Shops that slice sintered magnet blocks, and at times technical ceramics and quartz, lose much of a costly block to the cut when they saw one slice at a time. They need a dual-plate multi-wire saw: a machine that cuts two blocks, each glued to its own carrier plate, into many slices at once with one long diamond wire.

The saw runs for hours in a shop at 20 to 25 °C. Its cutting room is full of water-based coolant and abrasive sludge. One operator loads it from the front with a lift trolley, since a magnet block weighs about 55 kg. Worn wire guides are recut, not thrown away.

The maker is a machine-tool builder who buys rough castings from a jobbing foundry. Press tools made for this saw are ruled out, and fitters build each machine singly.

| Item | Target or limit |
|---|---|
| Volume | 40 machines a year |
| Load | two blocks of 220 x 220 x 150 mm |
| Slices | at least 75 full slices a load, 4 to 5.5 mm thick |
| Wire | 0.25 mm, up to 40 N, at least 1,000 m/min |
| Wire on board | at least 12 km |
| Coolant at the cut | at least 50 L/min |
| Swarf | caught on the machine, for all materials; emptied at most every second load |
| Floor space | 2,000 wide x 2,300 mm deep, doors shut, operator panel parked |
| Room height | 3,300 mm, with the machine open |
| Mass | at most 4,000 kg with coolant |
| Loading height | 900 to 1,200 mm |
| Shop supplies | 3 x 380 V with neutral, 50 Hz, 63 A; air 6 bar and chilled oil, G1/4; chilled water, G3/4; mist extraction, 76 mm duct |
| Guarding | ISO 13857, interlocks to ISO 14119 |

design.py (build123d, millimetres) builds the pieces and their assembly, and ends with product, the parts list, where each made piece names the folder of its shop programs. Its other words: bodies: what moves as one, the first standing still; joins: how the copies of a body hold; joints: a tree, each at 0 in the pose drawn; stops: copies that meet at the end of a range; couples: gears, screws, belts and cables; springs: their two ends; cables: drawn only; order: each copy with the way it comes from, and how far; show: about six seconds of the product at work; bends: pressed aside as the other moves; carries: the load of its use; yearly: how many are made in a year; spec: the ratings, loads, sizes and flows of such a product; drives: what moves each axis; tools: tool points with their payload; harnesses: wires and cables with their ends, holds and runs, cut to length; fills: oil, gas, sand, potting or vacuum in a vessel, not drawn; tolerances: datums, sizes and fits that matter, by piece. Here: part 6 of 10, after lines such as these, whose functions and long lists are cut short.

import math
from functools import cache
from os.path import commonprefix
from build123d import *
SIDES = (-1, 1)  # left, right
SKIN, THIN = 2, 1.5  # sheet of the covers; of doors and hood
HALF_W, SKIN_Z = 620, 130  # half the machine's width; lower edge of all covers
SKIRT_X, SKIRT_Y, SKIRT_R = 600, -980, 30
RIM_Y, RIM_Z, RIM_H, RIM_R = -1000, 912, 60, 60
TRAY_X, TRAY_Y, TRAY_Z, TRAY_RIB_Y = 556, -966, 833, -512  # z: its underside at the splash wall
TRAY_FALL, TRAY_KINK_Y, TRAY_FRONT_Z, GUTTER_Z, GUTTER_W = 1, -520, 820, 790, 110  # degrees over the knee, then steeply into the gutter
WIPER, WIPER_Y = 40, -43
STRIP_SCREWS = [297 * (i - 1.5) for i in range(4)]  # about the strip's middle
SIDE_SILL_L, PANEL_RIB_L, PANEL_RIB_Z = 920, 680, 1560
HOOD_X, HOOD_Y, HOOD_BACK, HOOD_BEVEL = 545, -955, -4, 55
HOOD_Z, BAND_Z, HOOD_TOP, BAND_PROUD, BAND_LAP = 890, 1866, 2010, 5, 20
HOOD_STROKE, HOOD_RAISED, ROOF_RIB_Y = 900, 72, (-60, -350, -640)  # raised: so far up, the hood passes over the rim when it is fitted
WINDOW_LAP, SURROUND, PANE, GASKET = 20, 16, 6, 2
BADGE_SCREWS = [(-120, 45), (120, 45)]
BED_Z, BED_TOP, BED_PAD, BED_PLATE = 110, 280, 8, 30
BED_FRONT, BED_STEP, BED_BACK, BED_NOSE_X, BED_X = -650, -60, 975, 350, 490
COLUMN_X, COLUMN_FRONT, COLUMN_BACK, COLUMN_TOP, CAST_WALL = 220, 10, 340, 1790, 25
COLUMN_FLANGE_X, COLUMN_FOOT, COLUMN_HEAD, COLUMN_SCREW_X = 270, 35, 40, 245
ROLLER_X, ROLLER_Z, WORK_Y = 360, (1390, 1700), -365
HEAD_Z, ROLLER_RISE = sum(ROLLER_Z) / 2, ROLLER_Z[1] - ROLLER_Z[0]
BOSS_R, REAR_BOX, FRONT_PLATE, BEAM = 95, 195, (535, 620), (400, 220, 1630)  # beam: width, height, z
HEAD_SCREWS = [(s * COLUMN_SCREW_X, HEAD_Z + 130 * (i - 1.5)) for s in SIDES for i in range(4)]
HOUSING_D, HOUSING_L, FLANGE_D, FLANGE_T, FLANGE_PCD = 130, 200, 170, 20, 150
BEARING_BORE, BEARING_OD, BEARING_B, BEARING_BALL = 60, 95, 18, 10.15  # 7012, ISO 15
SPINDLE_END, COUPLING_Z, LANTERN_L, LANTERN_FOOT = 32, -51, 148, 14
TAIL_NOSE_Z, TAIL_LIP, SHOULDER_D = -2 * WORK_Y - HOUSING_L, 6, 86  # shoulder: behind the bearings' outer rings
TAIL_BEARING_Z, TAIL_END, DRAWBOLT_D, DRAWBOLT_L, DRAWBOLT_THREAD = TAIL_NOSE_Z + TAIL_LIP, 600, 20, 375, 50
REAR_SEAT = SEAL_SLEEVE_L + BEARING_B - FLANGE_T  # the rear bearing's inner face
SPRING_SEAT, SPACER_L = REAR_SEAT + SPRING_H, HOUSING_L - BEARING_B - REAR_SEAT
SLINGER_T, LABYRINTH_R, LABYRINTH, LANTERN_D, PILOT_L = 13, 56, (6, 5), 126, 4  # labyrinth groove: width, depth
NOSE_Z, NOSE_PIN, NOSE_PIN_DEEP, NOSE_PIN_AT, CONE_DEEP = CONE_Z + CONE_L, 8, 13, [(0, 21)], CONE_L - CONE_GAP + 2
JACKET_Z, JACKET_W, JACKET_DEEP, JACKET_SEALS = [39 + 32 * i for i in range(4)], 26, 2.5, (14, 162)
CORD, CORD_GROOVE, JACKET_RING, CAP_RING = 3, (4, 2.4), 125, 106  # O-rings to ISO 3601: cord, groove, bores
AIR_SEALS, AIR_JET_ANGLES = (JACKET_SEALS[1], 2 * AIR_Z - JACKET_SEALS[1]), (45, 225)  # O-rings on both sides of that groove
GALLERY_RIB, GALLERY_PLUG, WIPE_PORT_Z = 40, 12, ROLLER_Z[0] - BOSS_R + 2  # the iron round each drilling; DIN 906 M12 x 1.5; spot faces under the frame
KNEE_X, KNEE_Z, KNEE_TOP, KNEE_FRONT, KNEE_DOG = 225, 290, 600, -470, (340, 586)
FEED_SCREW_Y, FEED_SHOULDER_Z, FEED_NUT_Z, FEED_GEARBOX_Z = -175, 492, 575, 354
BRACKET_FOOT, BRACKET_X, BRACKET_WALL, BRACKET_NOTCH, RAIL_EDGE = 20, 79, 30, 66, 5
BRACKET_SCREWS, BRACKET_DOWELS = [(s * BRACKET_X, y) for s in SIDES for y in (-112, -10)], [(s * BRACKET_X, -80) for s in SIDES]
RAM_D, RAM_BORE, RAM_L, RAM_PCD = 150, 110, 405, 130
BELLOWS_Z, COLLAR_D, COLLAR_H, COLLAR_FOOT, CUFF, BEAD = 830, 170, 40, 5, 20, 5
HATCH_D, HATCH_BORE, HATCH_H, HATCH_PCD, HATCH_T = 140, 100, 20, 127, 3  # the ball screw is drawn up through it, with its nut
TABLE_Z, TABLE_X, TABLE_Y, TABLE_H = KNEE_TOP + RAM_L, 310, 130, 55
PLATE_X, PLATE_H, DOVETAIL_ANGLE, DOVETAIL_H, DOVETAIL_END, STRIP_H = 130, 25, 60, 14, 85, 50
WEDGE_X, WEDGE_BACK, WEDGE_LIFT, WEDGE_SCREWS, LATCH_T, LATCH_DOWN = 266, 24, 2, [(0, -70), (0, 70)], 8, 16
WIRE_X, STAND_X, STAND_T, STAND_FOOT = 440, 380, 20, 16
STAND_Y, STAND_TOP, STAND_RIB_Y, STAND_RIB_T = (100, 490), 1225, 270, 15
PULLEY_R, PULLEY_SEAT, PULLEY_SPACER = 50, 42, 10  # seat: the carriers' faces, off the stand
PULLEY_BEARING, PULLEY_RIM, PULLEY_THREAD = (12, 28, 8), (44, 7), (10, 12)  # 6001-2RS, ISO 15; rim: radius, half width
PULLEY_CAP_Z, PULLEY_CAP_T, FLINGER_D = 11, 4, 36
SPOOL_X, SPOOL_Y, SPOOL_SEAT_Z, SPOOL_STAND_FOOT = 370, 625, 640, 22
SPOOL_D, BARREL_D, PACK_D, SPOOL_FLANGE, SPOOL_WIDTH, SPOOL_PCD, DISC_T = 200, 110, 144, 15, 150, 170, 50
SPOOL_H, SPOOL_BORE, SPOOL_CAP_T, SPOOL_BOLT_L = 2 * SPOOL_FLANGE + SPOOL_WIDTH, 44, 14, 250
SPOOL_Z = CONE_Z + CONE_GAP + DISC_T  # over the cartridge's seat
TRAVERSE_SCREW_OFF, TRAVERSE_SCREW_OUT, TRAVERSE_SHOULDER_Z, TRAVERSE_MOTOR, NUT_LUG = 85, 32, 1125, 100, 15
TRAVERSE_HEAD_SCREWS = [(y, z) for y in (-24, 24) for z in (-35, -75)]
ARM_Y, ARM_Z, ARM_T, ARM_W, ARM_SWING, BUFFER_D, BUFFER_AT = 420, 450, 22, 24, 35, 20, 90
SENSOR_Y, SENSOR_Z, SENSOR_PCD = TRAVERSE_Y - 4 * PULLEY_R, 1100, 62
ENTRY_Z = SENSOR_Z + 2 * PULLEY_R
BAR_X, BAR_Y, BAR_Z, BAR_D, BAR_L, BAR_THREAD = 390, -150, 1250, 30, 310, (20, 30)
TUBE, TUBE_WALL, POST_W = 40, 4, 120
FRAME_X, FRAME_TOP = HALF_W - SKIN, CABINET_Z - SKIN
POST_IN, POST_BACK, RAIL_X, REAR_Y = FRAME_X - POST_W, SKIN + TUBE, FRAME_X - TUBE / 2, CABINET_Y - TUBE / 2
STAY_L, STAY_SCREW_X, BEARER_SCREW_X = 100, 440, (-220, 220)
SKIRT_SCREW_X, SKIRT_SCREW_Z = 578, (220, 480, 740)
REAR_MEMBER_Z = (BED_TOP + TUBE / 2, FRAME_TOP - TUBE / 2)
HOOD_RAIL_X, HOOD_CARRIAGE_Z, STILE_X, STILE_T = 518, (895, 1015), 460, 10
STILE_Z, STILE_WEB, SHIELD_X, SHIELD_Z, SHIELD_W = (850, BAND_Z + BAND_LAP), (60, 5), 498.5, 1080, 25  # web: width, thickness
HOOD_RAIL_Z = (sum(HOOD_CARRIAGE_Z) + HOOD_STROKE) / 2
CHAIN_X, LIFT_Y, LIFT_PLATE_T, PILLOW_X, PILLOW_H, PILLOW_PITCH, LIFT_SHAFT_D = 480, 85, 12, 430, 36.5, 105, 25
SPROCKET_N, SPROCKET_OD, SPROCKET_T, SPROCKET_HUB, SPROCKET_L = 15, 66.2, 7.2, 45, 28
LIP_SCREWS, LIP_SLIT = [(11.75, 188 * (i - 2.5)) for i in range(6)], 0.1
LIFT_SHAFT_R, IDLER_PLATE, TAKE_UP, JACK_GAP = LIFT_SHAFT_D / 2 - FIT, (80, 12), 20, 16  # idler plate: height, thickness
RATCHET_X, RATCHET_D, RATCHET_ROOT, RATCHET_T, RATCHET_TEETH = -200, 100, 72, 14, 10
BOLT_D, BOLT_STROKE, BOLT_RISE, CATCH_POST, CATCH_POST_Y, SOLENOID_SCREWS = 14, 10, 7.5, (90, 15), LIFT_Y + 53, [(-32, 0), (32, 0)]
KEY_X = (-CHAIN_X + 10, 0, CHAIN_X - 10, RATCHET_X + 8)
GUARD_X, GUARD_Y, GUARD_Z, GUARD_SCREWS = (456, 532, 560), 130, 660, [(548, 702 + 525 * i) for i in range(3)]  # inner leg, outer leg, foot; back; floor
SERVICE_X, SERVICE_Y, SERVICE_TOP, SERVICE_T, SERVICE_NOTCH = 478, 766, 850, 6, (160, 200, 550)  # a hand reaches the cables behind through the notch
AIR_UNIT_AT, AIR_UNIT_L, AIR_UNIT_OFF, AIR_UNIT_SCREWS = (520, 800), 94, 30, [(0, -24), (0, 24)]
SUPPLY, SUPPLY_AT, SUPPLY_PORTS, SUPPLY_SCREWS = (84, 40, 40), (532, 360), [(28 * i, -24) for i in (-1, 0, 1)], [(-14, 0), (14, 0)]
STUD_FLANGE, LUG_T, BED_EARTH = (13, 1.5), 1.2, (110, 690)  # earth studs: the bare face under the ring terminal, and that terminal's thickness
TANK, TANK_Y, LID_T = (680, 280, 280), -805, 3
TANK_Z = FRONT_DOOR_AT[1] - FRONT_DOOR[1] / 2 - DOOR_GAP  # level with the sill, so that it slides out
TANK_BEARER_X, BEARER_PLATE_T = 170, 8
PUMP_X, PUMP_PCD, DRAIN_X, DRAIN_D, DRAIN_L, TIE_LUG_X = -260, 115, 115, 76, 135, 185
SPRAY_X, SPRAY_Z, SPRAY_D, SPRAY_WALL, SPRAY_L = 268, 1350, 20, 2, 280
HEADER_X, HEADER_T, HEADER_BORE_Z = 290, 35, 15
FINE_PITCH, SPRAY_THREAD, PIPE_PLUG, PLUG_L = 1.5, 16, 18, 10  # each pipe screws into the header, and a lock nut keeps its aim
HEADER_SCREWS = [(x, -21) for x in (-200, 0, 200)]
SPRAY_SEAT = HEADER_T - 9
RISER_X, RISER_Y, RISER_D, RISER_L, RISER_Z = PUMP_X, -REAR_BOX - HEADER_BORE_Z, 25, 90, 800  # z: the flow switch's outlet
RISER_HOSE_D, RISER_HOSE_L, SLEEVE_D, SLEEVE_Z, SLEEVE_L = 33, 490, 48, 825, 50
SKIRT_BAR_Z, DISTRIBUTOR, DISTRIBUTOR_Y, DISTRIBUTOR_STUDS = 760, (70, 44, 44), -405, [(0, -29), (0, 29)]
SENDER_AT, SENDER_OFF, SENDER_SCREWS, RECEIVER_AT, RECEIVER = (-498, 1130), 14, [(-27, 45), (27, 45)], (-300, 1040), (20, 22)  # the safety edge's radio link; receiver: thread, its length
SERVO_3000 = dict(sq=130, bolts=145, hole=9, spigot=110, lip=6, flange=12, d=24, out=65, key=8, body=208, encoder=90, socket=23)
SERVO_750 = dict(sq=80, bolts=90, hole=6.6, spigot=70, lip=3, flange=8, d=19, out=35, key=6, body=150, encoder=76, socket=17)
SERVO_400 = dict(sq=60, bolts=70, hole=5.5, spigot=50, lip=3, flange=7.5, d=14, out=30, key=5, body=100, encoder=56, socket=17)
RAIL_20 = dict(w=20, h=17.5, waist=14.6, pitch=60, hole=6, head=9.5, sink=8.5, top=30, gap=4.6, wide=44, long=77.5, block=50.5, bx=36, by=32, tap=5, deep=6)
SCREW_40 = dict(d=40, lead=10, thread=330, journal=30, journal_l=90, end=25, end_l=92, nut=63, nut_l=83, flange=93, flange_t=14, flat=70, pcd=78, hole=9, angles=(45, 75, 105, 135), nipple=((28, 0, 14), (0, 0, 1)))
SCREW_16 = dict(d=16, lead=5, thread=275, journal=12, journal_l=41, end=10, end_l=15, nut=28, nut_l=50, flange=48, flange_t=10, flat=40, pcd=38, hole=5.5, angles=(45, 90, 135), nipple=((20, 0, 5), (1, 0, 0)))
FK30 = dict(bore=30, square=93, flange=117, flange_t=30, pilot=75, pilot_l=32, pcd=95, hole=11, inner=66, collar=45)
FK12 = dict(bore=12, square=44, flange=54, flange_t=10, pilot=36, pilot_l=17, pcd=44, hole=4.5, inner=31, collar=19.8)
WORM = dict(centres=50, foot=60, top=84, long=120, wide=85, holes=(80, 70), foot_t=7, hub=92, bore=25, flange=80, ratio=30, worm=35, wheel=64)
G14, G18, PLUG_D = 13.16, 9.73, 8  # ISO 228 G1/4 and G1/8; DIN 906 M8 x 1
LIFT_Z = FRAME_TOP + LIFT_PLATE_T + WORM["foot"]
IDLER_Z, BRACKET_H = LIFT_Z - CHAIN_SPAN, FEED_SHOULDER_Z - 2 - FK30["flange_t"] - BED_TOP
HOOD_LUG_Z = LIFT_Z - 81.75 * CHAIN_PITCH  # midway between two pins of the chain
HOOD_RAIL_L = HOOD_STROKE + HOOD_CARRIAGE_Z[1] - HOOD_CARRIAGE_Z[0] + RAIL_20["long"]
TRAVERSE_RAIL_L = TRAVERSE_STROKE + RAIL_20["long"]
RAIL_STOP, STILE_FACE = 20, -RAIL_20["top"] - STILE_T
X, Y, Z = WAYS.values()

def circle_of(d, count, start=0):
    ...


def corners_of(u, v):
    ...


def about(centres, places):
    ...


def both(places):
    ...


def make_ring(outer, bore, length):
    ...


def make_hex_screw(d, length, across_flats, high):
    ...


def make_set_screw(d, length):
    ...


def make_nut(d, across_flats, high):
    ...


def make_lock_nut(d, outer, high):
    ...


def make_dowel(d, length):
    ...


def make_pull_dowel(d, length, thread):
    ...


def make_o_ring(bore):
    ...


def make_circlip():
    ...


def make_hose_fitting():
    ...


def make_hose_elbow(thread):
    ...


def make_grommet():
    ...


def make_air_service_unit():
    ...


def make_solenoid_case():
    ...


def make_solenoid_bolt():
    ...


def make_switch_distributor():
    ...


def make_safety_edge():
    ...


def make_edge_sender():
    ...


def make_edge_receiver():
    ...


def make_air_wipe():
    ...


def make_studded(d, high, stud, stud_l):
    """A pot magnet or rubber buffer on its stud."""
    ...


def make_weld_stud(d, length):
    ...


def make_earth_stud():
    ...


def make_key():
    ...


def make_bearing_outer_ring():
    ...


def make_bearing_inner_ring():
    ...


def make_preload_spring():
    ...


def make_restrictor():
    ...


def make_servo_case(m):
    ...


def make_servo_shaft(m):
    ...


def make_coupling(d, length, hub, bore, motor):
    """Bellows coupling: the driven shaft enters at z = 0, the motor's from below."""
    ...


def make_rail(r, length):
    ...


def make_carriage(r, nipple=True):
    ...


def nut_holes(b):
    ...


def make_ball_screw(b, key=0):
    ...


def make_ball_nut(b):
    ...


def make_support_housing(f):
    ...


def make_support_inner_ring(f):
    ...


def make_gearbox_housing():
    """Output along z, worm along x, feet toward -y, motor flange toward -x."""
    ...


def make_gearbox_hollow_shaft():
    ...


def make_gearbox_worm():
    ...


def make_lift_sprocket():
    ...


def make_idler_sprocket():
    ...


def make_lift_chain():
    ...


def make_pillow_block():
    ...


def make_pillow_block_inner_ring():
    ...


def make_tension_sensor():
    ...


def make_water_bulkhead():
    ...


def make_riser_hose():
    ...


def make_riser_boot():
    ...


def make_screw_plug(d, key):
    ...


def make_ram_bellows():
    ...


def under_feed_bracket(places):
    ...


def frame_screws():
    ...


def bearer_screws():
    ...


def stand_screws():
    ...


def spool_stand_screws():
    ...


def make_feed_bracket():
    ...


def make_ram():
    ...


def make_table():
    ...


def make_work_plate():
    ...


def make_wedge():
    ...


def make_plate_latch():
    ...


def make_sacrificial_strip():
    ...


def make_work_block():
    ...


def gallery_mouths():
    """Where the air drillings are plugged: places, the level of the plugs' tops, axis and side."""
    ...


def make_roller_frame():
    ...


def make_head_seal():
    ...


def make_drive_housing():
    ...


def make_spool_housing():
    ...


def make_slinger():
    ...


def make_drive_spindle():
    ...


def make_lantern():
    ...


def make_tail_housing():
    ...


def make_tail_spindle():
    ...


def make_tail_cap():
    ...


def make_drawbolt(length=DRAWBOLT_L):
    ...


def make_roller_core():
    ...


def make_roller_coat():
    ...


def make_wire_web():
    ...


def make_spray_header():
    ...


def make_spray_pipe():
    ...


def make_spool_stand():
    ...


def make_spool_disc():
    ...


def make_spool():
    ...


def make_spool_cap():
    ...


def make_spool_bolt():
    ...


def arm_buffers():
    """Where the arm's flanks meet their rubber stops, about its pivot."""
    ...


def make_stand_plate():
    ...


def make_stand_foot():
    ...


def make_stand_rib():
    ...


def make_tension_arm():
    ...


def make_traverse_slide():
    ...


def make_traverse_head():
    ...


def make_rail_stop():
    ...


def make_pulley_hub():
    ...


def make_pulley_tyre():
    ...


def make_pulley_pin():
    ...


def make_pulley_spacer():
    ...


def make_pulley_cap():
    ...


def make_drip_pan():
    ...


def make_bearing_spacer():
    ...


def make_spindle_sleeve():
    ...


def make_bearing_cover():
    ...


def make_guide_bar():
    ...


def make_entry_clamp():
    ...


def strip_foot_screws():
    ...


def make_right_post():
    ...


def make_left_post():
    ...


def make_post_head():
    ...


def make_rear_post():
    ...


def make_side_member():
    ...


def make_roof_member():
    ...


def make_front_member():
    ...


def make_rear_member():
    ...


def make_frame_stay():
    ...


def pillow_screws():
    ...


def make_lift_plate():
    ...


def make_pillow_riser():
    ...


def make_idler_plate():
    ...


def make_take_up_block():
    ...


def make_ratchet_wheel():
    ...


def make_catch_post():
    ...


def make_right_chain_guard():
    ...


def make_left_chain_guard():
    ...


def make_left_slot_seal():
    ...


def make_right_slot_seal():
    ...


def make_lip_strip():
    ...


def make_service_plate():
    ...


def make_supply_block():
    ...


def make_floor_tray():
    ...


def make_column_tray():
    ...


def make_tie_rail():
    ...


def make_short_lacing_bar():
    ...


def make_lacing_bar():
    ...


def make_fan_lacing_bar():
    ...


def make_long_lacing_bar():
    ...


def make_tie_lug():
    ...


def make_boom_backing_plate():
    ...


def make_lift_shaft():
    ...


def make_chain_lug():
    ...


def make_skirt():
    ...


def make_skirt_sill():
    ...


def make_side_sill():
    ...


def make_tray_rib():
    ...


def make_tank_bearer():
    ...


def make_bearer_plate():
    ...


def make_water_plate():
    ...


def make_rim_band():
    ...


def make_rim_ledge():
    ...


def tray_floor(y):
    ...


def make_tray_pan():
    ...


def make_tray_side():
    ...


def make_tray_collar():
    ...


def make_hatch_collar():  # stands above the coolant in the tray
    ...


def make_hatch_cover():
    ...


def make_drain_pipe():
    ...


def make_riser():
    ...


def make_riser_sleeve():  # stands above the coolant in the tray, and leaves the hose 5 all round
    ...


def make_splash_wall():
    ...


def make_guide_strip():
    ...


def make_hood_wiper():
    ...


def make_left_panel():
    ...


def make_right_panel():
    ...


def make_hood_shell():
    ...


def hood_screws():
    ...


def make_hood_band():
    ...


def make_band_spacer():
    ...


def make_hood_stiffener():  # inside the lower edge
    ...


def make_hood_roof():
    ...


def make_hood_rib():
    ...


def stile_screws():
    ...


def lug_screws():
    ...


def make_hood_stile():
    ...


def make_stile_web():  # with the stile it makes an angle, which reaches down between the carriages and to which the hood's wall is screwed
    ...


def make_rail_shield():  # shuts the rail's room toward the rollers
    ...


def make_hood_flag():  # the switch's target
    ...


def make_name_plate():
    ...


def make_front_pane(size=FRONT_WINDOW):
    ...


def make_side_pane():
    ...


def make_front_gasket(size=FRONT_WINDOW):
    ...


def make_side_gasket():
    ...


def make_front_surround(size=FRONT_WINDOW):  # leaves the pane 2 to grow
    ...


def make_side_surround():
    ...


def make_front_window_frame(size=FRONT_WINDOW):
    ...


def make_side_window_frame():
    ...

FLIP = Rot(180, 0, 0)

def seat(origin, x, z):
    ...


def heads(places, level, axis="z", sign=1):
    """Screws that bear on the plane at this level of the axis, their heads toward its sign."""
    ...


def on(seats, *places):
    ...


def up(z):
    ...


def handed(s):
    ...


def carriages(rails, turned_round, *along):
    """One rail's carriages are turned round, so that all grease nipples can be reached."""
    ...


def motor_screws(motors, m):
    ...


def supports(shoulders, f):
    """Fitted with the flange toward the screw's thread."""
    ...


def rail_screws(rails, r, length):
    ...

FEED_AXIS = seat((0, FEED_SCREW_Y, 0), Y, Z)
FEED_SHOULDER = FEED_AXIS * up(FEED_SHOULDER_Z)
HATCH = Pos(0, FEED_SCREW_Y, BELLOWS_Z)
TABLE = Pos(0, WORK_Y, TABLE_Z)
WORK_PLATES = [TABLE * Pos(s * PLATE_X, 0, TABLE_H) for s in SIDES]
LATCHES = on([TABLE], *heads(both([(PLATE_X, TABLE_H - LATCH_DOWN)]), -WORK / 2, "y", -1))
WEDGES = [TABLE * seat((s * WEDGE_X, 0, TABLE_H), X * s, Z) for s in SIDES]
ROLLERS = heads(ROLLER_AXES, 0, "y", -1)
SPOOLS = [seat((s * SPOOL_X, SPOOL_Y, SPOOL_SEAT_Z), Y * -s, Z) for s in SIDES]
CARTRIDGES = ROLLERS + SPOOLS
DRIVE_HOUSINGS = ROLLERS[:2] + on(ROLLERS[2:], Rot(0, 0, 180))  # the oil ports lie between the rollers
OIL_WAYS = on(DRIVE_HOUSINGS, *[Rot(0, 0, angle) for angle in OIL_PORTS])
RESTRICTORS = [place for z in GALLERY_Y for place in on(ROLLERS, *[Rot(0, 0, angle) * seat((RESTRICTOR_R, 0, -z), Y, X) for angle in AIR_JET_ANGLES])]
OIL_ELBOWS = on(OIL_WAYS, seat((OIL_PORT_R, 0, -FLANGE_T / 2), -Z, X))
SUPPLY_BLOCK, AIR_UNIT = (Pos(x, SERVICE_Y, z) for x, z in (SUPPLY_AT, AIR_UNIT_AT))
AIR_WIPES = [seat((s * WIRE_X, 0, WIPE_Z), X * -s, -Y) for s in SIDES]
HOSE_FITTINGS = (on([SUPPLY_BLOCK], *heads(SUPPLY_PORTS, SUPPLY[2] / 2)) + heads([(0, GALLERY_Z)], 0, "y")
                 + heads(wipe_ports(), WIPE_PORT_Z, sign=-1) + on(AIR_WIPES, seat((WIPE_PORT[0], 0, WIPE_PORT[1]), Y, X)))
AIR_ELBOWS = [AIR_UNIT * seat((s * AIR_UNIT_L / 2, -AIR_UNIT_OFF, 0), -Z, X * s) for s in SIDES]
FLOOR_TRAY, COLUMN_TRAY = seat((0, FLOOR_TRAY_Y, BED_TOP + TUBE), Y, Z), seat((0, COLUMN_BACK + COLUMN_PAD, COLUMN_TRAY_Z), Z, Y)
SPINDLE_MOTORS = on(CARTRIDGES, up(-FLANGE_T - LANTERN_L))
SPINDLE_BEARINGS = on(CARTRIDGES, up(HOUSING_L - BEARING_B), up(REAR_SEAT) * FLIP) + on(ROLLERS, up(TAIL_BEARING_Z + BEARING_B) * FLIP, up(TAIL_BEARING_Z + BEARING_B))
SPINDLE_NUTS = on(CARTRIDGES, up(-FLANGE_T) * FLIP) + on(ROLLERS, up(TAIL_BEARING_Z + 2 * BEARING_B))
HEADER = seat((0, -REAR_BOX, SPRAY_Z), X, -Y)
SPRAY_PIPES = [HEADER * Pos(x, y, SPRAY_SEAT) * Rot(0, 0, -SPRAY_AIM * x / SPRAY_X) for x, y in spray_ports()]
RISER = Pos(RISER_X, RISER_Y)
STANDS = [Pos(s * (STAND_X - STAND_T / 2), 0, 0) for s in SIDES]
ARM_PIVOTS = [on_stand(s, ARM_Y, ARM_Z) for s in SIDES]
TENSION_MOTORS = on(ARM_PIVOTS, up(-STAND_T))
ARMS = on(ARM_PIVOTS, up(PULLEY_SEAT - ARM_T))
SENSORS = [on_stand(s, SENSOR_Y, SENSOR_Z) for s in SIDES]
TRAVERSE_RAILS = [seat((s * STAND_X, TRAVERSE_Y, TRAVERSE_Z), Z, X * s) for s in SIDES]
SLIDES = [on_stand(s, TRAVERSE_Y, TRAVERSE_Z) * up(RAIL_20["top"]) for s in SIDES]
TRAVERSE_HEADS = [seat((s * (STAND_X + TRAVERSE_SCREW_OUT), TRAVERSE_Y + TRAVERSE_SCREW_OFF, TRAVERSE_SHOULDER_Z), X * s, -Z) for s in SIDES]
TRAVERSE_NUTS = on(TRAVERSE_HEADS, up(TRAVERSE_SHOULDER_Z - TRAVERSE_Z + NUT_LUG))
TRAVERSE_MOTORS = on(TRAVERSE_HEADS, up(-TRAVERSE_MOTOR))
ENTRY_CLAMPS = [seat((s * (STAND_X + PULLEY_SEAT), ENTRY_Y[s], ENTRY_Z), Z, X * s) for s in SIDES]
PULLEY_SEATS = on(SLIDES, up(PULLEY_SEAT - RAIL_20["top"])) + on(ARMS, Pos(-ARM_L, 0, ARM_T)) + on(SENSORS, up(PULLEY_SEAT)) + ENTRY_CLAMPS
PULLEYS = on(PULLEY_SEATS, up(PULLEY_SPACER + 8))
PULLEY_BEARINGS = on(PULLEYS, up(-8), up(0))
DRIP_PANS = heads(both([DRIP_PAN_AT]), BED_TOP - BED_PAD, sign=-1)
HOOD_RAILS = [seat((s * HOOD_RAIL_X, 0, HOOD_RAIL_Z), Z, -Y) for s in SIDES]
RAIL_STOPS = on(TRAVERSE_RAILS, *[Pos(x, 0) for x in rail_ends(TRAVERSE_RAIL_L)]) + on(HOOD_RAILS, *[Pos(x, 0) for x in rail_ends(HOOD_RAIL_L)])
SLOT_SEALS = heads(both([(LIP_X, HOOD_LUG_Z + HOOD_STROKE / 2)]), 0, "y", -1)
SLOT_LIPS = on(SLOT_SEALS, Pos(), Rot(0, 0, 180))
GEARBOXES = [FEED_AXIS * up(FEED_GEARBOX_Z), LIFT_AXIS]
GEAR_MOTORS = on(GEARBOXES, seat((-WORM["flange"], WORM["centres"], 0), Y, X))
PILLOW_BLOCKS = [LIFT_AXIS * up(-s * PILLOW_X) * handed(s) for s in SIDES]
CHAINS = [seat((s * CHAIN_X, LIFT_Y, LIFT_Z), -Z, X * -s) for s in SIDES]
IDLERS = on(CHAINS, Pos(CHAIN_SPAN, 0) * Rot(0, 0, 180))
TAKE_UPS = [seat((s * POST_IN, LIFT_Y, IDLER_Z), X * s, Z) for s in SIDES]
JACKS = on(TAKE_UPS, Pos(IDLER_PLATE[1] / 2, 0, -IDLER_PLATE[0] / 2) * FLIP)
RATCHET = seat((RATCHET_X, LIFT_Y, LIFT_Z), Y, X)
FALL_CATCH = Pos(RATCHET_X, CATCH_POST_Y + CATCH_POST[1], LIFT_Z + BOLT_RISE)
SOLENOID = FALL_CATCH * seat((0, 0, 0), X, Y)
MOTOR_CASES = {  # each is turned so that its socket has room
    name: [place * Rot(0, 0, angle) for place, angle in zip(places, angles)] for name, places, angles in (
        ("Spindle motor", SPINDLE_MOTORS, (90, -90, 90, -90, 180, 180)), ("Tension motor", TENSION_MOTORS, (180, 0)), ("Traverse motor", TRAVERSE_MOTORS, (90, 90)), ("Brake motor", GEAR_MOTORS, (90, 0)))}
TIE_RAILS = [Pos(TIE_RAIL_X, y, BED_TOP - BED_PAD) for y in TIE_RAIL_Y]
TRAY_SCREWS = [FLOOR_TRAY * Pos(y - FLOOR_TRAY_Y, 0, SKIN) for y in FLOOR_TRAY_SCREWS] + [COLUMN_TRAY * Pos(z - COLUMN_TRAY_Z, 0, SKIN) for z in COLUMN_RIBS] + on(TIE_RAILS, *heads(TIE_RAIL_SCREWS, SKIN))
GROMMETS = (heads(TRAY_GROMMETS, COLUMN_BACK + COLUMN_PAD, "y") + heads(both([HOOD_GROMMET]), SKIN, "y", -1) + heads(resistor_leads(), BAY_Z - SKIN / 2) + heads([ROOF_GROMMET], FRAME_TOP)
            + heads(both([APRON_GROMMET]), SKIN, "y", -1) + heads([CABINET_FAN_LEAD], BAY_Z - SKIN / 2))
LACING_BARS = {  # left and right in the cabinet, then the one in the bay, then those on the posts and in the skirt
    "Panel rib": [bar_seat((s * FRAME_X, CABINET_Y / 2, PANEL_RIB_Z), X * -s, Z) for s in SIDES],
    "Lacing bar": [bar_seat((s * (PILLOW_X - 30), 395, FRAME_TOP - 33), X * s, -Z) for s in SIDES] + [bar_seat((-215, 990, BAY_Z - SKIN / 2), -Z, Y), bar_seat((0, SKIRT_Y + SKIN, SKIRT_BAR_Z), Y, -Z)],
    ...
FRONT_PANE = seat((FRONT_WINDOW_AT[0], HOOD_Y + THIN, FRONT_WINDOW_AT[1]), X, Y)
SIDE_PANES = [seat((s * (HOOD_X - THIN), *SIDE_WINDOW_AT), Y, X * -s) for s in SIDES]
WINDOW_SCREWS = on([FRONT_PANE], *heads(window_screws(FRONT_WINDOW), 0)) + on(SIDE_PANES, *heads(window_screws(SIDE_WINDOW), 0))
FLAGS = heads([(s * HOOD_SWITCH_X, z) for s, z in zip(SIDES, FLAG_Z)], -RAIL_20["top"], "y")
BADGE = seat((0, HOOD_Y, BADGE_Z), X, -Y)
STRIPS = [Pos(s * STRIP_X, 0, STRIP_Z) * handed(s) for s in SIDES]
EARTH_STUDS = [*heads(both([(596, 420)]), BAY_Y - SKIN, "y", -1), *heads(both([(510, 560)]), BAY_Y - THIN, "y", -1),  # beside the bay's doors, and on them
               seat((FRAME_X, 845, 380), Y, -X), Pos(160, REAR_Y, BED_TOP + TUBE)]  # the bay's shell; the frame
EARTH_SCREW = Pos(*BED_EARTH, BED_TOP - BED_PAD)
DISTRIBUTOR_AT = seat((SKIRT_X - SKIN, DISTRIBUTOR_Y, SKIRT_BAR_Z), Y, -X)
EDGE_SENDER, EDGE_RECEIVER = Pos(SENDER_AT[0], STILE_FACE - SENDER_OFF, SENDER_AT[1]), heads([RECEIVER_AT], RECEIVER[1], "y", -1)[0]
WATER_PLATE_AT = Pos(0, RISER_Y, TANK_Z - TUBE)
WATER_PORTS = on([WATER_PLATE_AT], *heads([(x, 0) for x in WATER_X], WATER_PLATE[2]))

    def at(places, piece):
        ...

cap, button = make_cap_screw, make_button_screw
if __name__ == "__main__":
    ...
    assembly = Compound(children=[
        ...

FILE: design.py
        FEED_AXIS * up(BED_TOP) * make_feed_bracket(),  # Feed bracket-1
        *at(heads(under_feed_bracket(BRACKET_SCREWS), BED_TOP + BRACKET_FOOT), cap(10, 40)),  # Feed bracket screw
        *at(heads(under_feed_bracket(BRACKET_DOWELS), BED_TOP - 17), make_pull_dowel(8, 40, 5)),  # Feed bracket dowel
        *at(supports([FEED_SHOULDER], FK30), make_support_housing(FK30)),  # Feed support housing
        *at(supports([FEED_SHOULDER], FK30), make_support_inner_ring(FK30)),  # Feed support inner ring
        *at(on([FEED_SHOULDER], *heads(circle_of(FK30["pcd"], 4, 45), -2)), cap(10, 50)),  # Cap screw M10x50
        FEED_SHOULDER * make_ball_screw(SCREW_40, key=8),  # Feed ball screw-1
        FEED_SHOULDER * up(-FK30["inner"]) * FLIP * make_lock_nut(30, 48, 20),  # Feed lock nut-1
        Pos(0, FEED_SCREW_Y, FEED_NUT_Z) * make_ball_nut(SCREW_40),  # Feed ball nut-1
        *at(heads(about([(0, FEED_SCREW_Y)], nut_holes(SCREW_40)), FEED_NUT_Z + SCREW_40["flange_t"]), cap(8, 35)),  # Cap screw M8x35
        *at(GEARBOXES, make_gearbox_housing()),  # Gearbox housing
        *at(GEARBOXES, make_gearbox_hollow_shaft()),  # Gearbox hollow shaft
        *at(GEAR_MOTORS, make_gearbox_worm()),  # Gearbox worm
        *at(on(GEARBOXES, *heads(corners_of(*WORM["holes"]), WORM["foot_t"] - WORM["foot"], "y")), cap(8, 20)),  # Cap screw M8x20, thread lock patch
        *at(MOTOR_CASES["Brake motor"], make_servo_case(SERVO_750)),  # Brake motor case
        *at(GEAR_MOTORS, make_servo_shaft(SERVO_750)),  # Brake motor shaft
        *at(motor_screws(GEAR_MOTORS, SERVO_750), cap(6, 16)),  # Cap screw M6x16
        Pos(0, WORK_Y, KNEE_TOP) * make_ram(),  # Ram-1
        *at(heads(about([(0, WORK_Y)], circle_of(RAM_PCD, 6)), KNEE_TOP - CAST_WALL, sign=-1), cap(10, 45)),  # Ram screw
        Pos(0, WORK_Y, BELLOWS_Z) * make_ram_bellows(),  # Ram bellows-1
        *at([Pos(0, WORK_Y, z + 1.5) for z in (BELLOWS_Z + CUFF, TABLE_Z + BEAD)], make_ring(COLLAR_D + 7.6, COLLAR_D + 6, 12)),  # Bellows clip
        TABLE * make_table(),  # Table-1
        *at(on([TABLE], *heads(circle_of(RAM_PCD, 6), TABLE_H - 12)), cap(10, 60)),  # Table screw
        *at(WORK_PLATES, make_work_plate()),  # Work plate
        *at(WEDGES, make_wedge()),  # Wedge
        *at(on(WEDGES, *heads(WEDGE_SCREWS, DOVETAIL_H)), cap(12, 35)),  # Wedge screw
        *at(LATCHES, make_plate_latch()),  # Plate latch
        *at(on(LATCHES, up(LATCH_T)), cap(10, 25)),  # Cap screw M10x25
        *at(on(WORK_PLATES, up(PLATE_H)), make_sacrificial_strip()),  # Sacrificial strip
        *at(on(WORK_PLATES, up(PLATE_H + STRIP_H)), make_work_block()),  # Work block

        Pos() * make_roller_frame(),  # Roller frame-1
        *at(heads(HEAD_SCREWS, COLUMN_HEAD, "y"), cap(16, 70)),  # Roller frame screw
        Pos() * make_head_seal(),  # Head seal-1
        *at([place for mouths in gallery_mouths() for place in heads(*mouths)], make_set_screw(GALLERY_PLUG, 10)),  # Gallery plug
        *at(DRIVE_HOUSINGS, make_drive_housing()),  # Drive housing
        *at(on(ROLLERS, *map(up, (JACKET_SEALS[0], *AIR_SEALS))) + on(ROLLERS, *[up(-2 * WORK_Y - z) for z in AIR_SEALS]), make_o_ring(JACKET_RING)),  # Jacket O-ring
        *at(RESTRICTORS, make_restrictor()),  # Air restrictor
        *at(on(OIL_WAYS, Pos(LABYRINTH_R, 0, -FLANGE_T - PILOT_L) * FLIP), make_set_screw(PLUG_D, 8)),  # Oil way plug
        *at(OIL_ELBOWS, make_hose_elbow(G18)),  # Oil elbow
        *at(SPOOLS, make_spool_housing()),  # Spool housing
        *at(CARTRIDGES, make_drive_spindle()),  # Drive spindle
        *at(on(CARTRIDGES, *heads(NOSE_PIN_AT, NOSE_Z - NOSE_PIN_DEEP)), make_dowel(NOSE_PIN, 20)),  # Nose pin
        *at(on(CARTRIDGES, up(HOUSING_L)) + on(ROLLERS, up(TAIL_NOSE_Z) * FLIP), make_slinger()),  # Slinger
        *at(SPINDLE_BEARINGS, make_bearing_outer_ring()),  # Spindle bearing outer ring
        *at(SPINDLE_BEARINGS, make_bearing_inner_ring()),  # Spindle bearing inner ring
        *at(on(CARTRIDGES, up(REAR_SEAT)), make_bearing_spacer()),  # Bearing spacer
        *at(on(CARTRIDGES, up(SPRING_SEAT) * FLIP), make_preload_spring()),  # Preload spring
        *at(on(CARTRIDGES, up(-FLANGE_T)), make_spindle_sleeve()),  # Spindle sleeve
        *at(on(CARTRIDGES, up(-FLANGE_T - PILOT_L)), make_bearing_cover()),  # Bearing cover
        *at(SPINDLE_NUTS, make_lock_nut(BEARING_BORE, 85, 26)),  # Spindle lock nut
        *at(on(CARTRIDGES, up(COUPLING_Z)), make_coupling(66, 83, 31, SPINDLE_END, SERVO_3000)),  # Spindle coupling
        *at(on(CARTRIDGES, up(-FLANGE_T)), make_lantern()),  # Lantern
        *at(on(CARTRIDGES, *heads(circle_of(FLANGE_PCD, 4), -FLANGE_T - LANTERN_FOOT, sign=-1)), cap(10, 55)),  # Cap screw M10x55
        *at(MOTOR_CASES["Spindle motor"], make_servo_case(SERVO_3000)),  # Spindle motor case
        *at(SPINDLE_MOTORS, make_servo_shaft(SERVO_3000)),  # Spindle motor shaft
        *at(motor_screws(SPINDLE_MOTORS, SERVO_3000), cap(8, 25)),  # Cap screw M8x25
        *at(on(ROLLERS, up(-WORK_Y)), make_roller_core()),  # Roller core
        *at(on(ROLLERS, up(-WORK_Y)), make_roller_coat()),  # Roller coat
        *at(ROLLERS, make_tail_housing()),  # Tail housing
        *at(ROLLERS, make_tail_spindle()),  # Tail spindle
        *at(on(ROLLERS, up(TAIL_END)), make_drawbolt()),  # Drawbolt
        *at(on(ROLLERS, up(FRONT_PLATE[1] + FLANGE_T)), make_tail_cap()),  # Tail cap
        *at(on(ROLLERS, up(FRONT_PLATE[1] + FLANGE_T + CORD_GROOVE[1] / 2)), make_o_ring(CAP_RING)),  # Cap O-ring
        *at(on(ROLLERS, *heads(circle_of(FLANGE_PCD, 4), FRONT_PLATE[1] + FLANGE_T + LANTERN_FOOT)), cap(10, 55)),  # Cap screw M10x55
        seat((0, WORK_Y, HEAD_Z), X, -Y) * make_wire_web(),  # Wire web-1
        HEADER * make_spray_header(),  # Spray header-1
        *at(SPRAY_PIPES, make_spray_pipe()),  # Spray pipe
        *at(on(SPRAY_PIPES, up(SPRAY_L)) + [HEADER * seat((s * HEADER_X, 0, HEADER_BORE_Z), Y, X * s) for s in SIDES], make_screw_plug(PIPE_PLUG, 8)),  # Pipe plug
        *at(on(SPRAY_PIPES, up(HEADER_T - SPRAY_SEAT)), make_nut(SPRAY_D, 24, 4)),  # Pipe nut
        *at(on([HEADER], *heads(HEADER_SCREWS, HEADER_T)), cap(6, 45)),  # Header screw
        RISER * up(SPRAY_Z - 15 - RISER_L) * make_riser(),  # Riser-1
        RISER * up(RISER_Z) * make_riser_hose(),  # Riser hose-1
        RISER * up(RISER_Z + RISER_HOSE_L - 24) * make_ring(RISER_HOSE_D + 1.6, RISER_HOSE_D, 12),  # Riser clip-1
        RISER * up(SLEEVE_Z + SLEEVE_L) * make_riser_boot(),  # Riser boot-1
        RISER * up(SLEEVE_Z) * make_riser_sleeve(),  # Riser sleeve-1

        *at(heads(both([(SPOOL_X, SPOOL_Y)]), BED_TOP), make_spool_stand()),  # Spool stand
        *at(heads(spool_stand_screws(), BED_TOP + SPOOL_STAND_FOOT), cap(12, 45)),  # Spool stand screw
        *at(on(SPOOLS, up(SPOOL_Z - DISC_T)), make_spool_disc()),  # Spool disc
        *at(on(SPOOLS, *heads(circle_of(SPOOL_PCD, 2), SPOOL_Z - 16)), make_dowel(10, 24)),  # Dowel pin 10x24
        *at(on(SPOOLS, up(SPOOL_Z)), make_spool()),  # Spool
        *at(on(SPOOLS, up(SPOOL_Z + SPOOL_FLANGE)), make_ring(PACK_D, BARREL_D, SPOOL_WIDTH)),  # Wire pack
        *at(on(SPOOLS, up(SPOOL_Z + SPOOL_H)), make_spool_cap()),  # Spool cap
        *at(on(SPOOLS, up(SPOOL_Z + SPOOL_H + SPOOL_CAP_T)), make_spool_bolt()),  # Spool bolt
        *at(STANDS, make_stand_plate()),  # Stand plate
        *at([place * up(BED_TOP + STAND_FOOT / 2) * handed(s) for place, s in zip(STANDS, SIDES)], make_stand_foot()),  # Stand foot
        *at([seat((s * (STAND_X - STAND_T), STAND_RIB_Y, BED_TOP + STAND_FOOT), X * -s, Z) for s in SIDES], make_stand_rib()),  # Stand rib
        *at(heads(stand_screws(), BED_TOP + STAND_FOOT), cap(12, 40)),  # Stand screw
        *at(MOTOR_CASES["Tension motor"], make_servo_case(SERVO_3000)),  # Tension motor case
        *at(TENSION_MOTORS, make_servo_shaft(SERVO_3000)),  # Tension motor shaft
        *at(motor_screws(TENSION_MOTORS, SERVO_3000), cap(8, 25)),  # Cap screw M8x25
        *at(ARMS, make_tension_arm()),  # Tension arm
        *at(on(ARMS, *heads([(32, ARM_T / 2)], ARM_W / 2, "y")), cap(6, 25)),  # Arm clamp screw
        *at(on(ARM_PIVOTS, *heads(arm_buffers(), 0)), make_studded(BUFFER_D, 40, 6, 15)),  # Arm buffer
        *at(SENSORS, make_tension_sensor()),  # Tension sensor
        *at(on(SENSORS, *heads(circle_of(SENSOR_PCD, 4, 45), 8)), cap(5, 20)),  # Cap screw M5x20
        *at(TRAVERSE_RAILS, make_rail(RAIL_20, TRAVERSE_RAIL_L)),  # Traverse rail

        *at(rail_screws(TRAVERSE_RAILS, RAIL_20, TRAVERSE_RAIL_L), cap(5, 20)),  # Cap screw M5x20
        *at(carriages(TRAVERSE_RAILS, -1, 0), make_carriage(RAIL_20)),  # Traverse carriage
        *at(SLIDES, make_traverse_slide()),  # Traverse slide
        *at(on(SLIDES, *heads(corners_of(RAIL_20["by"], RAIL_20["bx"]), PULLEY_SEAT - RAIL_20["top"])), cap(5, 16)),  # Cap screw M5x16
        *at(TRAVERSE_HEADS, make_traverse_head()),  # Traverse head
        *at(on(TRAVERSE_HEADS, *heads(TRAVERSE_HEAD_SCREWS, -TRAVERSE_SCREW_OUT - STAND_T, "x", -1)), cap(6, 30)),  # Cap screw M6x30
        *at(supports(TRAVERSE_HEADS, FK12), make_support_housing(FK12)),  # Traverse support housing
        *at(supports(TRAVERSE_HEADS, FK12), make_support_inner_ring(FK12)),  # Traverse support inner ring
        *at(on(TRAVERSE_HEADS, *heads(circle_of(FK12["pcd"], 4, 45), -2)), cap(4, 20)),  # Traverse support screw
        *at(TRAVERSE_HEADS, make_ball_screw(SCREW_16)),  # Traverse ball screw
        *at(on(TRAVERSE_HEADS, up(-FK12["inner"]) * FLIP), make_lock_nut(12, 22, 8)),  # Traverse lock nut
        *at(TRAVERSE_NUTS, make_ball_nut(SCREW_16)),  # Traverse ball nut
        *at(on(TRAVERSE_NUTS, *heads(nut_holes(SCREW_16), SCREW_16["flange_t"])), cap(5, 20)),  # Cap screw M5x20
        *at(on(TRAVERSE_HEADS, up(-43)), make_coupling(32, 40, 13, SCREW_16["end"], SERVO_400)),  # Traverse coupling
        *at(MOTOR_CASES["Traverse motor"], make_servo_case(SERVO_400)),  # Traverse motor case
        *at(TRAVERSE_MOTORS, make_servo_shaft(SERVO_400)),  # Traverse motor shaft
        *at(motor_screws(TRAVERSE_MOTORS, SERVO_400), cap(5, 16)),  # Cap screw M5x16
        *at(RAIL_STOPS, make_rail_stop()),  # Rail stop
        *at(on(RAIL_STOPS, up(18)), cap(6, 30)),  # Cap screw M6x30
        *at(heads(both([(BAR_X, BAR_Z)]), BAR_Y, "y", -1), make_guide_bar()),  # Guide bar
        *at(ENTRY_CLAMPS, make_entry_clamp()),  # Entry clamp
        *at(on(ENTRY_CLAMPS, Pos(BAR_Z - ENTRY_Z + 25, 0)), cap(8, 50)),  # Cap screw M8x50
        *at(PULLEY_SEATS, make_pulley_pin()),  # Pulley pin
        *at(PULLEY_SEATS, make_pulley_spacer()),  # Pulley spacer
        *at(PULLEYS, make_pulley_hub()),  # Pulley hub
        *at(PULLEYS, make_pulley_tyre()),  # Pulley tyre
        *at(PULLEY_BEARINGS, make_ring(28, 17.6, 8)),  # Pulley bearing outer ring
        *at(PULLEY_BEARINGS, make_ring(17.1, 12, 8)),  # Pulley bearing inner ring
        *at(on(PULLEYS, up(PULLEY_BEARING[2])), make_circlip()),  # Pulley circlip
        *at(on(PULLEYS, up(PULLEY_CAP_Z)), make_pulley_cap()),  # Pulley cap
        *at(AIR_WIPES, make_air_wipe()),  # Air wipe
        *at(DRIP_PANS, make_drip_pan()),  # Drip pan

        Pos() * make_left_post(),  # Left post-1
        Pos() * make_right_post(),  # Right post-1
        *at(heads(both([(HOOD_RAIL_X, SKIN + TUBE / 2)]), 0), make_post_head()),  # Post head
        *at(heads(both([(RAIL_X, REAR_Y)]), 0), make_rear_post()),  # Rear post
        *at([Pos(x, 0, z) for x, z in both([(RAIL_X, SKIN_Z + TUBE / 2)]) + both([(PILLOW_X - 50, FRAME_TOP - TUBE / 2)])], make_side_member()),  # Side member
        *at([Pos(s * RAIL_X, 0, FRAME_TOP - TUBE / 2) for s in SIDES], make_roof_member()),  # Roof member
        Pos(0, SKIN + TUBE / 2, FRAME_TOP - TUBE / 2) * make_front_member(),  # Front member-1
        *at([Pos(0, REAR_Y, z) for z in REAR_MEMBER_Z], make_rear_member()),  # Rear member
        *at([seat((s * STAY_SCREW_X, SKIN + TUBE / 2, BED_TOP + TUBE / 2), X * s, Z) for s in SIDES], make_frame_stay()),  # Frame stay
        *at(heads(frame_screws(), BED_TOP + TUBE_WALL), cap(10, 25)),  # Cap screw M10x25
        up(FRAME_TOP) * make_lift_plate(),  # Lift plate-1
        *at([seat((s * POST_IN, LIFT_Y, IDLER_Z), Y, X * s) for s in SIDES], make_idler_plate()),  # Idler plate
        Pos() * make_boom_backing_plate(),  # Boom backing plate-1
        Pos(0, SERVICE_Y) * make_service_plate(),  # Service plate-1
        SUPPLY_BLOCK * make_supply_block(),  # Supply block-1
        *at(on([SUPPLY_BLOCK], *heads(SUPPLY_SCREWS, -SUPPLY[1], "y", -1)), cap(5, 50)),  # Cap screw M5x50
        *at(HOSE_FITTINGS, make_hose_fitting()),  # Hose fitting
        AIR_UNIT * make_air_service_unit(),  # Air service unit-1
        *at(on([AIR_UNIT], *heads(AIR_UNIT_SCREWS, -3, "y", -1)), cap(5, 10)),  # Cap screw M5x10, thread lock patch
        *at(AIR_ELBOWS, make_hose_elbow(G14)),  # Air elbow
        FLOOR_TRAY * make_floor_tray(),  # Floor tray-1
        COLUMN_TRAY * make_column_tray(),  # Column tray-1
        *at(TRAY_SCREWS, button(6, 12)),  # Button screw M6x12
        *at(TIE_RAILS, make_tie_rail()),  # Tie rail
        *at(LACING_BARS["Short lacing bar"], make_short_lacing_bar()),  # Short lacing bar
        *at(LACING_BARS["Lacing bar"], make_lacing_bar()),  # Lacing bar
        *at(LACING_BARS["Fan lacing bar"], make_fan_lacing_bar()),  # Fan lacing bar
        *at(LACING_BARS["Long lacing bar"], make_long_lacing_bar()),  # Long lacing bar
        *at(LACING_BARS["Tie lug"], make_tie_lug()),  # Tie lug
        *at(GROMMETS, make_grommet()),  # Grommet
        *at(EARTH_STUDS, make_earth_stud()),  # Earth stud
        *at(on(EARTH_STUDS, up(STUD_FLANGE[1] + LUG_T)), make_nut(6, 10, 5.2)),  # Earth nut
        EARTH_SCREW * up(LUG_T) * cap(6, 12),  # Earth screw-1
        *at(heads(both([(PILLOW_X, LIFT_Y)]), FRAME_TOP + LIFT_PLATE_T), make_pillow_riser()),  # Pillow riser
        *at(PILLOW_BLOCKS, make_pillow_block()),  # Pillow block
        *at(PILLOW_BLOCKS, make_pillow_block_inner_ring()),  # Pillow block inner ring
        *at(on(PILLOW_BLOCKS, *heads([(0, 16.7)], LIFT_SHAFT_R + 5, "y")), make_set_screw(5, 5)),  # Bearing set screw
        *at(heads(pillow_screws(), LIFT_Z - PILLOW_H + 15), cap(10, 50)),  # Cap screw M10x50
        Pos(0, LIFT_Y, LIFT_Z) * make_lift_shaft(),  # Lift shaft-1
        *at(heads([(x, LIFT_Y) for x in KEY_X], LIFT_Z + LIFT_SHAFT_D / 2 - 4), make_key()),  # Lift key
        *at(CHAINS, make_lift_sprocket()),  # Lift sprocket
        *at(on(CHAINS, *heads([(0, SPROCKET_L / 2)], LIFT_SHAFT_R + 10, "y")), make_set_screw(6, 10)),  # Set screw M6x10
        RATCHET * make_ratchet_wheel(),  # Ratchet wheel-1
        RATCHET * seat((LIFT_SHAFT_R + 10, 0, RATCHET_T + 1), Y, X) * make_set_screw(6, 10),  # Set screw M6x10-3
        FALL_CATCH * make_catch_post(),  # Catch post-1
        SOLENOID * make_solenoid_case(),  # Catch solenoid case-1
        SOLENOID * make_solenoid_bolt(),  # Catch solenoid bolt-1
        *at(on([SOLENOID], *heads(SOLENOID_SCREWS, 6)), cap(6, 16)),  # Cap screw M6x16
        *at(IDLERS, make_idler_sprocket()),  # Idler sprocket
        *at(on(IDLERS, up(CHAIN_X - POST_IN)), make_ring(24, 12, 26)),  # Idler inner ring
        *at(on(IDLERS, up(8)), cap(12, 55)),  # Idler screw
        *at(TAKE_UPS, make_take_up_block()),  # Take-up block
        *at(on(JACKS, up(45)), make_hex_screw(8, 45, 13, 5.3)),  # Jack screw
        *at(on(JACKS, up(JACK_GAP + 12)), make_nut(8, 13, 6.8)),  # Nut M8
        Pos() * make_left_chain_guard(),  # Left chain guard-1
        Pos() * make_right_chain_guard(),  # Right chain guard-1
        *at(heads(both(GUARD_SCREWS), POST_BACK + THIN, "y"), button(5, 10)),  # Button screw M5x10
        SLOT_SEALS[0] * make_left_slot_seal(),  # Left slot seal-1
        SLOT_SEALS[1] * make_right_slot_seal(),  # Right slot seal-1
        *at(on(SLOT_LIPS, up(GASKET)), make_lip_strip()),  # Lip strip
        *at(on(SLOT_LIPS, *heads(LIP_SCREWS, GASKET + SKIN)), cap(3, 6)),  # Cap screw M3x6
        *at(CHAINS, make_lift_chain()),  # Lift chain
        *at([seat((s * CHAIN_X, -RAIL_20["top"], HOOD_LUG_Z), X * -s, Y) for s in SIDES], make_chain_lug()),  # Chain lug
        *at(heads(both(lug_screws()), STILE_FACE, "y", -1), cap(8, 20)),  # Cap screw M8x20, thread lock patch
        *at(HOOD_RAILS, make_rail(RAIL_20, HOOD_RAIL_L)),  # Hood rail
        *at(rail_screws(HOOD_RAILS, RAIL_20, HOOD_RAIL_L), cap(5, 16)),  # Cap screw M5x16
        *at(carriages(HOOD_RAILS, -1, *[z - HOOD_RAIL_Z for z in HOOD_CARRIAGE_Z]), make_carriage(RAIL_20, nipple=False)),  # Hood carriage
        *at(heads(both(stile_screws()), STILE_FACE, "y", -1), cap(5, 14)),  # Stile screw

        Pos() * make_hood_shell(),  # Hood shell-1
        up(BAND_Z) * make_band_spacer(),  # Band spacer-1
        up(BAND_Z) * make_hood_band(),  # Hood band-1
        up(HOOD_TOP) * make_hood_roof(),  # Hood roof-1
        *at([Pos(0, y, HOOD_TOP - THIN) for y in ROOF_RIB_Y], make_hood_rib()),  # Hood rib
        up(HOOD_Z) * make_hood_stiffener(),  # Hood stiffener-1
        *at([seat((0, STILE_FACE + STILE_T / 2, 0), X * s, Z) for s in SIDES], make_hood_stile()),  # Hood stile
        *at([Pos(s * (HOOD_X - THIN - STILE_WEB[1] / 2), 0) for s in SIDES], make_stile_web()),  # Stile web
        *at([Pos(s * (SHIELD_X + SKIN / 2), 0) for s in SIDES], make_rail_shield()),  # Rail shield
        up(HOOD_Z) * make_safety_edge(),  # Safety edge-1
        EDGE_SENDER * make_edge_sender(),  # Edge sender-1
        *at(on([EDGE_SENDER], *heads(SENDER_SCREWS, SENDER_OFF - 4, "y", -1)), cap(4, 12)),  # Cap screw M4x12
        EDGE_RECEIVER * make_edge_receiver(),  # Edge receiver-1
        *at([place for s in SIDES for place in heads(hood_screws(), s * HOOD_X, "x", s)], button(6, 8)),  # Hood screw, thread lock patch
        *at(FLAGS, make_hood_flag()),  # Hood flag
        *at(on(FLAGS, up(3.5)), cap(5, 10)),  # Cap screw M5x10, thread lock patch
        BADGE * make_name_plate(),  # Name plate-1
        *at(on([BADGE], *heads(BADGE_SCREWS, -THIN, sign=-1)), button(5, 8)),  # Button screw M5x8, thread lock patch
        FRONT_PANE * make_front_surround(),  # Front surround-1
        FRONT_PANE * make_front_gasket(),  # Front gasket-1
        FRONT_PANE * up(GASKET) * make_front_pane(),  # Front pane-1
        FRONT_PANE * up(GASKET + PANE) * make_front_window_frame(),  # Front window frame-1
        *at(SIDE_PANES, make_side_surround()),  # Side surround
        *at(SIDE_PANES, make_side_gasket()),  # Side gasket
        *at(on(SIDE_PANES, up(GASKET)), make_side_pane()),  # Side pane
        *at(on(SIDE_PANES, up(GASKET + PANE)), make_side_window_frame()),  # Side window frame
        *at(on(WINDOW_SCREWS, up(GASKET + PANE + SKIN)), button(5, 8)),  # Button screw M5x8, thread lock patch
        *at(STRIPS, make_guide_strip()),  # Guide strip
        *at(heads(both(strip_foot_screws()), -SKIN, "y", -1), button(5, 10)),  # Button screw M5x10
        *at(on(STRIPS, Pos(-SKIN - WIPER / 2, WIPER_Y)), make_hood_wiper()),  # Hood wiper
        *at(on(STRIPS, *heads([(WIPER_Y, z) for z in STRIP_SCREWS], 0, "x")), button(6, 16)),  # Wiper screw

        Pos() * make_skirt(),  # Skirt-1
        Pos(0, SKIRT_Y + SKIN, TANK_Z - TUBE) * make_skirt_sill(),  # Skirt sill-1
        *at([seat((s * (SKIRT_X - SKIN), -SIDE_SILL_L / 2 - 10, TANK_Z - TUBE), Y * s, Z) for s in SIDES], make_side_sill()),  # Side sill
        *at(heads(both([(SKIRT_SCREW_X, z) for z in SKIRT_SCREW_Z]), 0, "y", -1), button(6, 12)),  # Button screw M6x12
        *at([Pos(s * TANK_BEARER_X, 0, TANK_Z - TUBE / 2) for s in SIDES], make_tank_bearer()),  # Tank bearer
        *at(heads(both([(TANK_BEARER_X, TANK_Z - TUBE / 2)]), BED_FRONT, "y", -1), make_bearer_plate()),  # Bearer plate
        *at(heads(bearer_screws(), BED_FRONT - BEARER_PLATE_T, "y", -1), cap(10, 25)),  # Cap screw M10x25
        WATER_PLATE_AT * make_water_plate(),  # Water plate-1
        *at(WATER_PORTS, make_water_bulkhead()),  # Water bulkhead
        *at(on([DISTRIBUTOR_AT], *heads(DISTRIBUTOR_STUDS, 0)), make_weld_stud(4, 10)),  # Weld stud M4x10
        DISTRIBUTOR_AT * make_switch_distributor(),  # Switch distributor-1
        *at(on([DISTRIBUTOR_AT], *heads(DISTRIBUTOR_STUDS, 4)), make_nut(4, 7, 3.2)),  # Nut M4
        up(RIM_Z) * make_rim_band(),  # Rim band-1
        up(RIM_Z) * make_rim_ledge(),  # Rim ledge-1
        Pos() * make_tray_pan(),  # Tray pan-1
        Pos(0, TRAY_RIB_Y, tray_floor(TRAY_RIB_Y)) * Rot(TRAY_FALL, 0, 0) * make_tray_rib(),  # Tray rib-1
        *at([Pos(s * (TRAY_X - SKIN / 2), 0) for s in SIDES], make_tray_side()),  # Tray side
        Pos(0, WORK_Y, BELLOWS_Z) * make_tray_collar(),  # Tray collar-1
        HATCH * make_hatch_collar(),  # Hatch collar-1
        HATCH * up(HATCH_H - CORD_GROOVE[1] / 2) * make_o_ring(CAP_RING),  # Cap O-ring-5
        HATCH * up(HATCH_H) * make_hatch_cover(),  # Hatch cover-1
        *at(on([HATCH], *heads(circle_of(HATCH_PCD, 4, 45), HATCH_H + HATCH_T)), button(5, 10)),  # Button screw M5x10
        Pos(DRAIN_X, TANK_Y, GUTTER_Z - DRAIN_L) * make_drain_pipe(),  # Drain pipe-1
        Pos() * make_splash_wall(),  # Splash wall-1
        Pos(-HALF_W, 0) * make_left_panel(),  # Left panel-1
        Pos(FRAME_X, 0) * make_right_panel(),  # Right panel-1
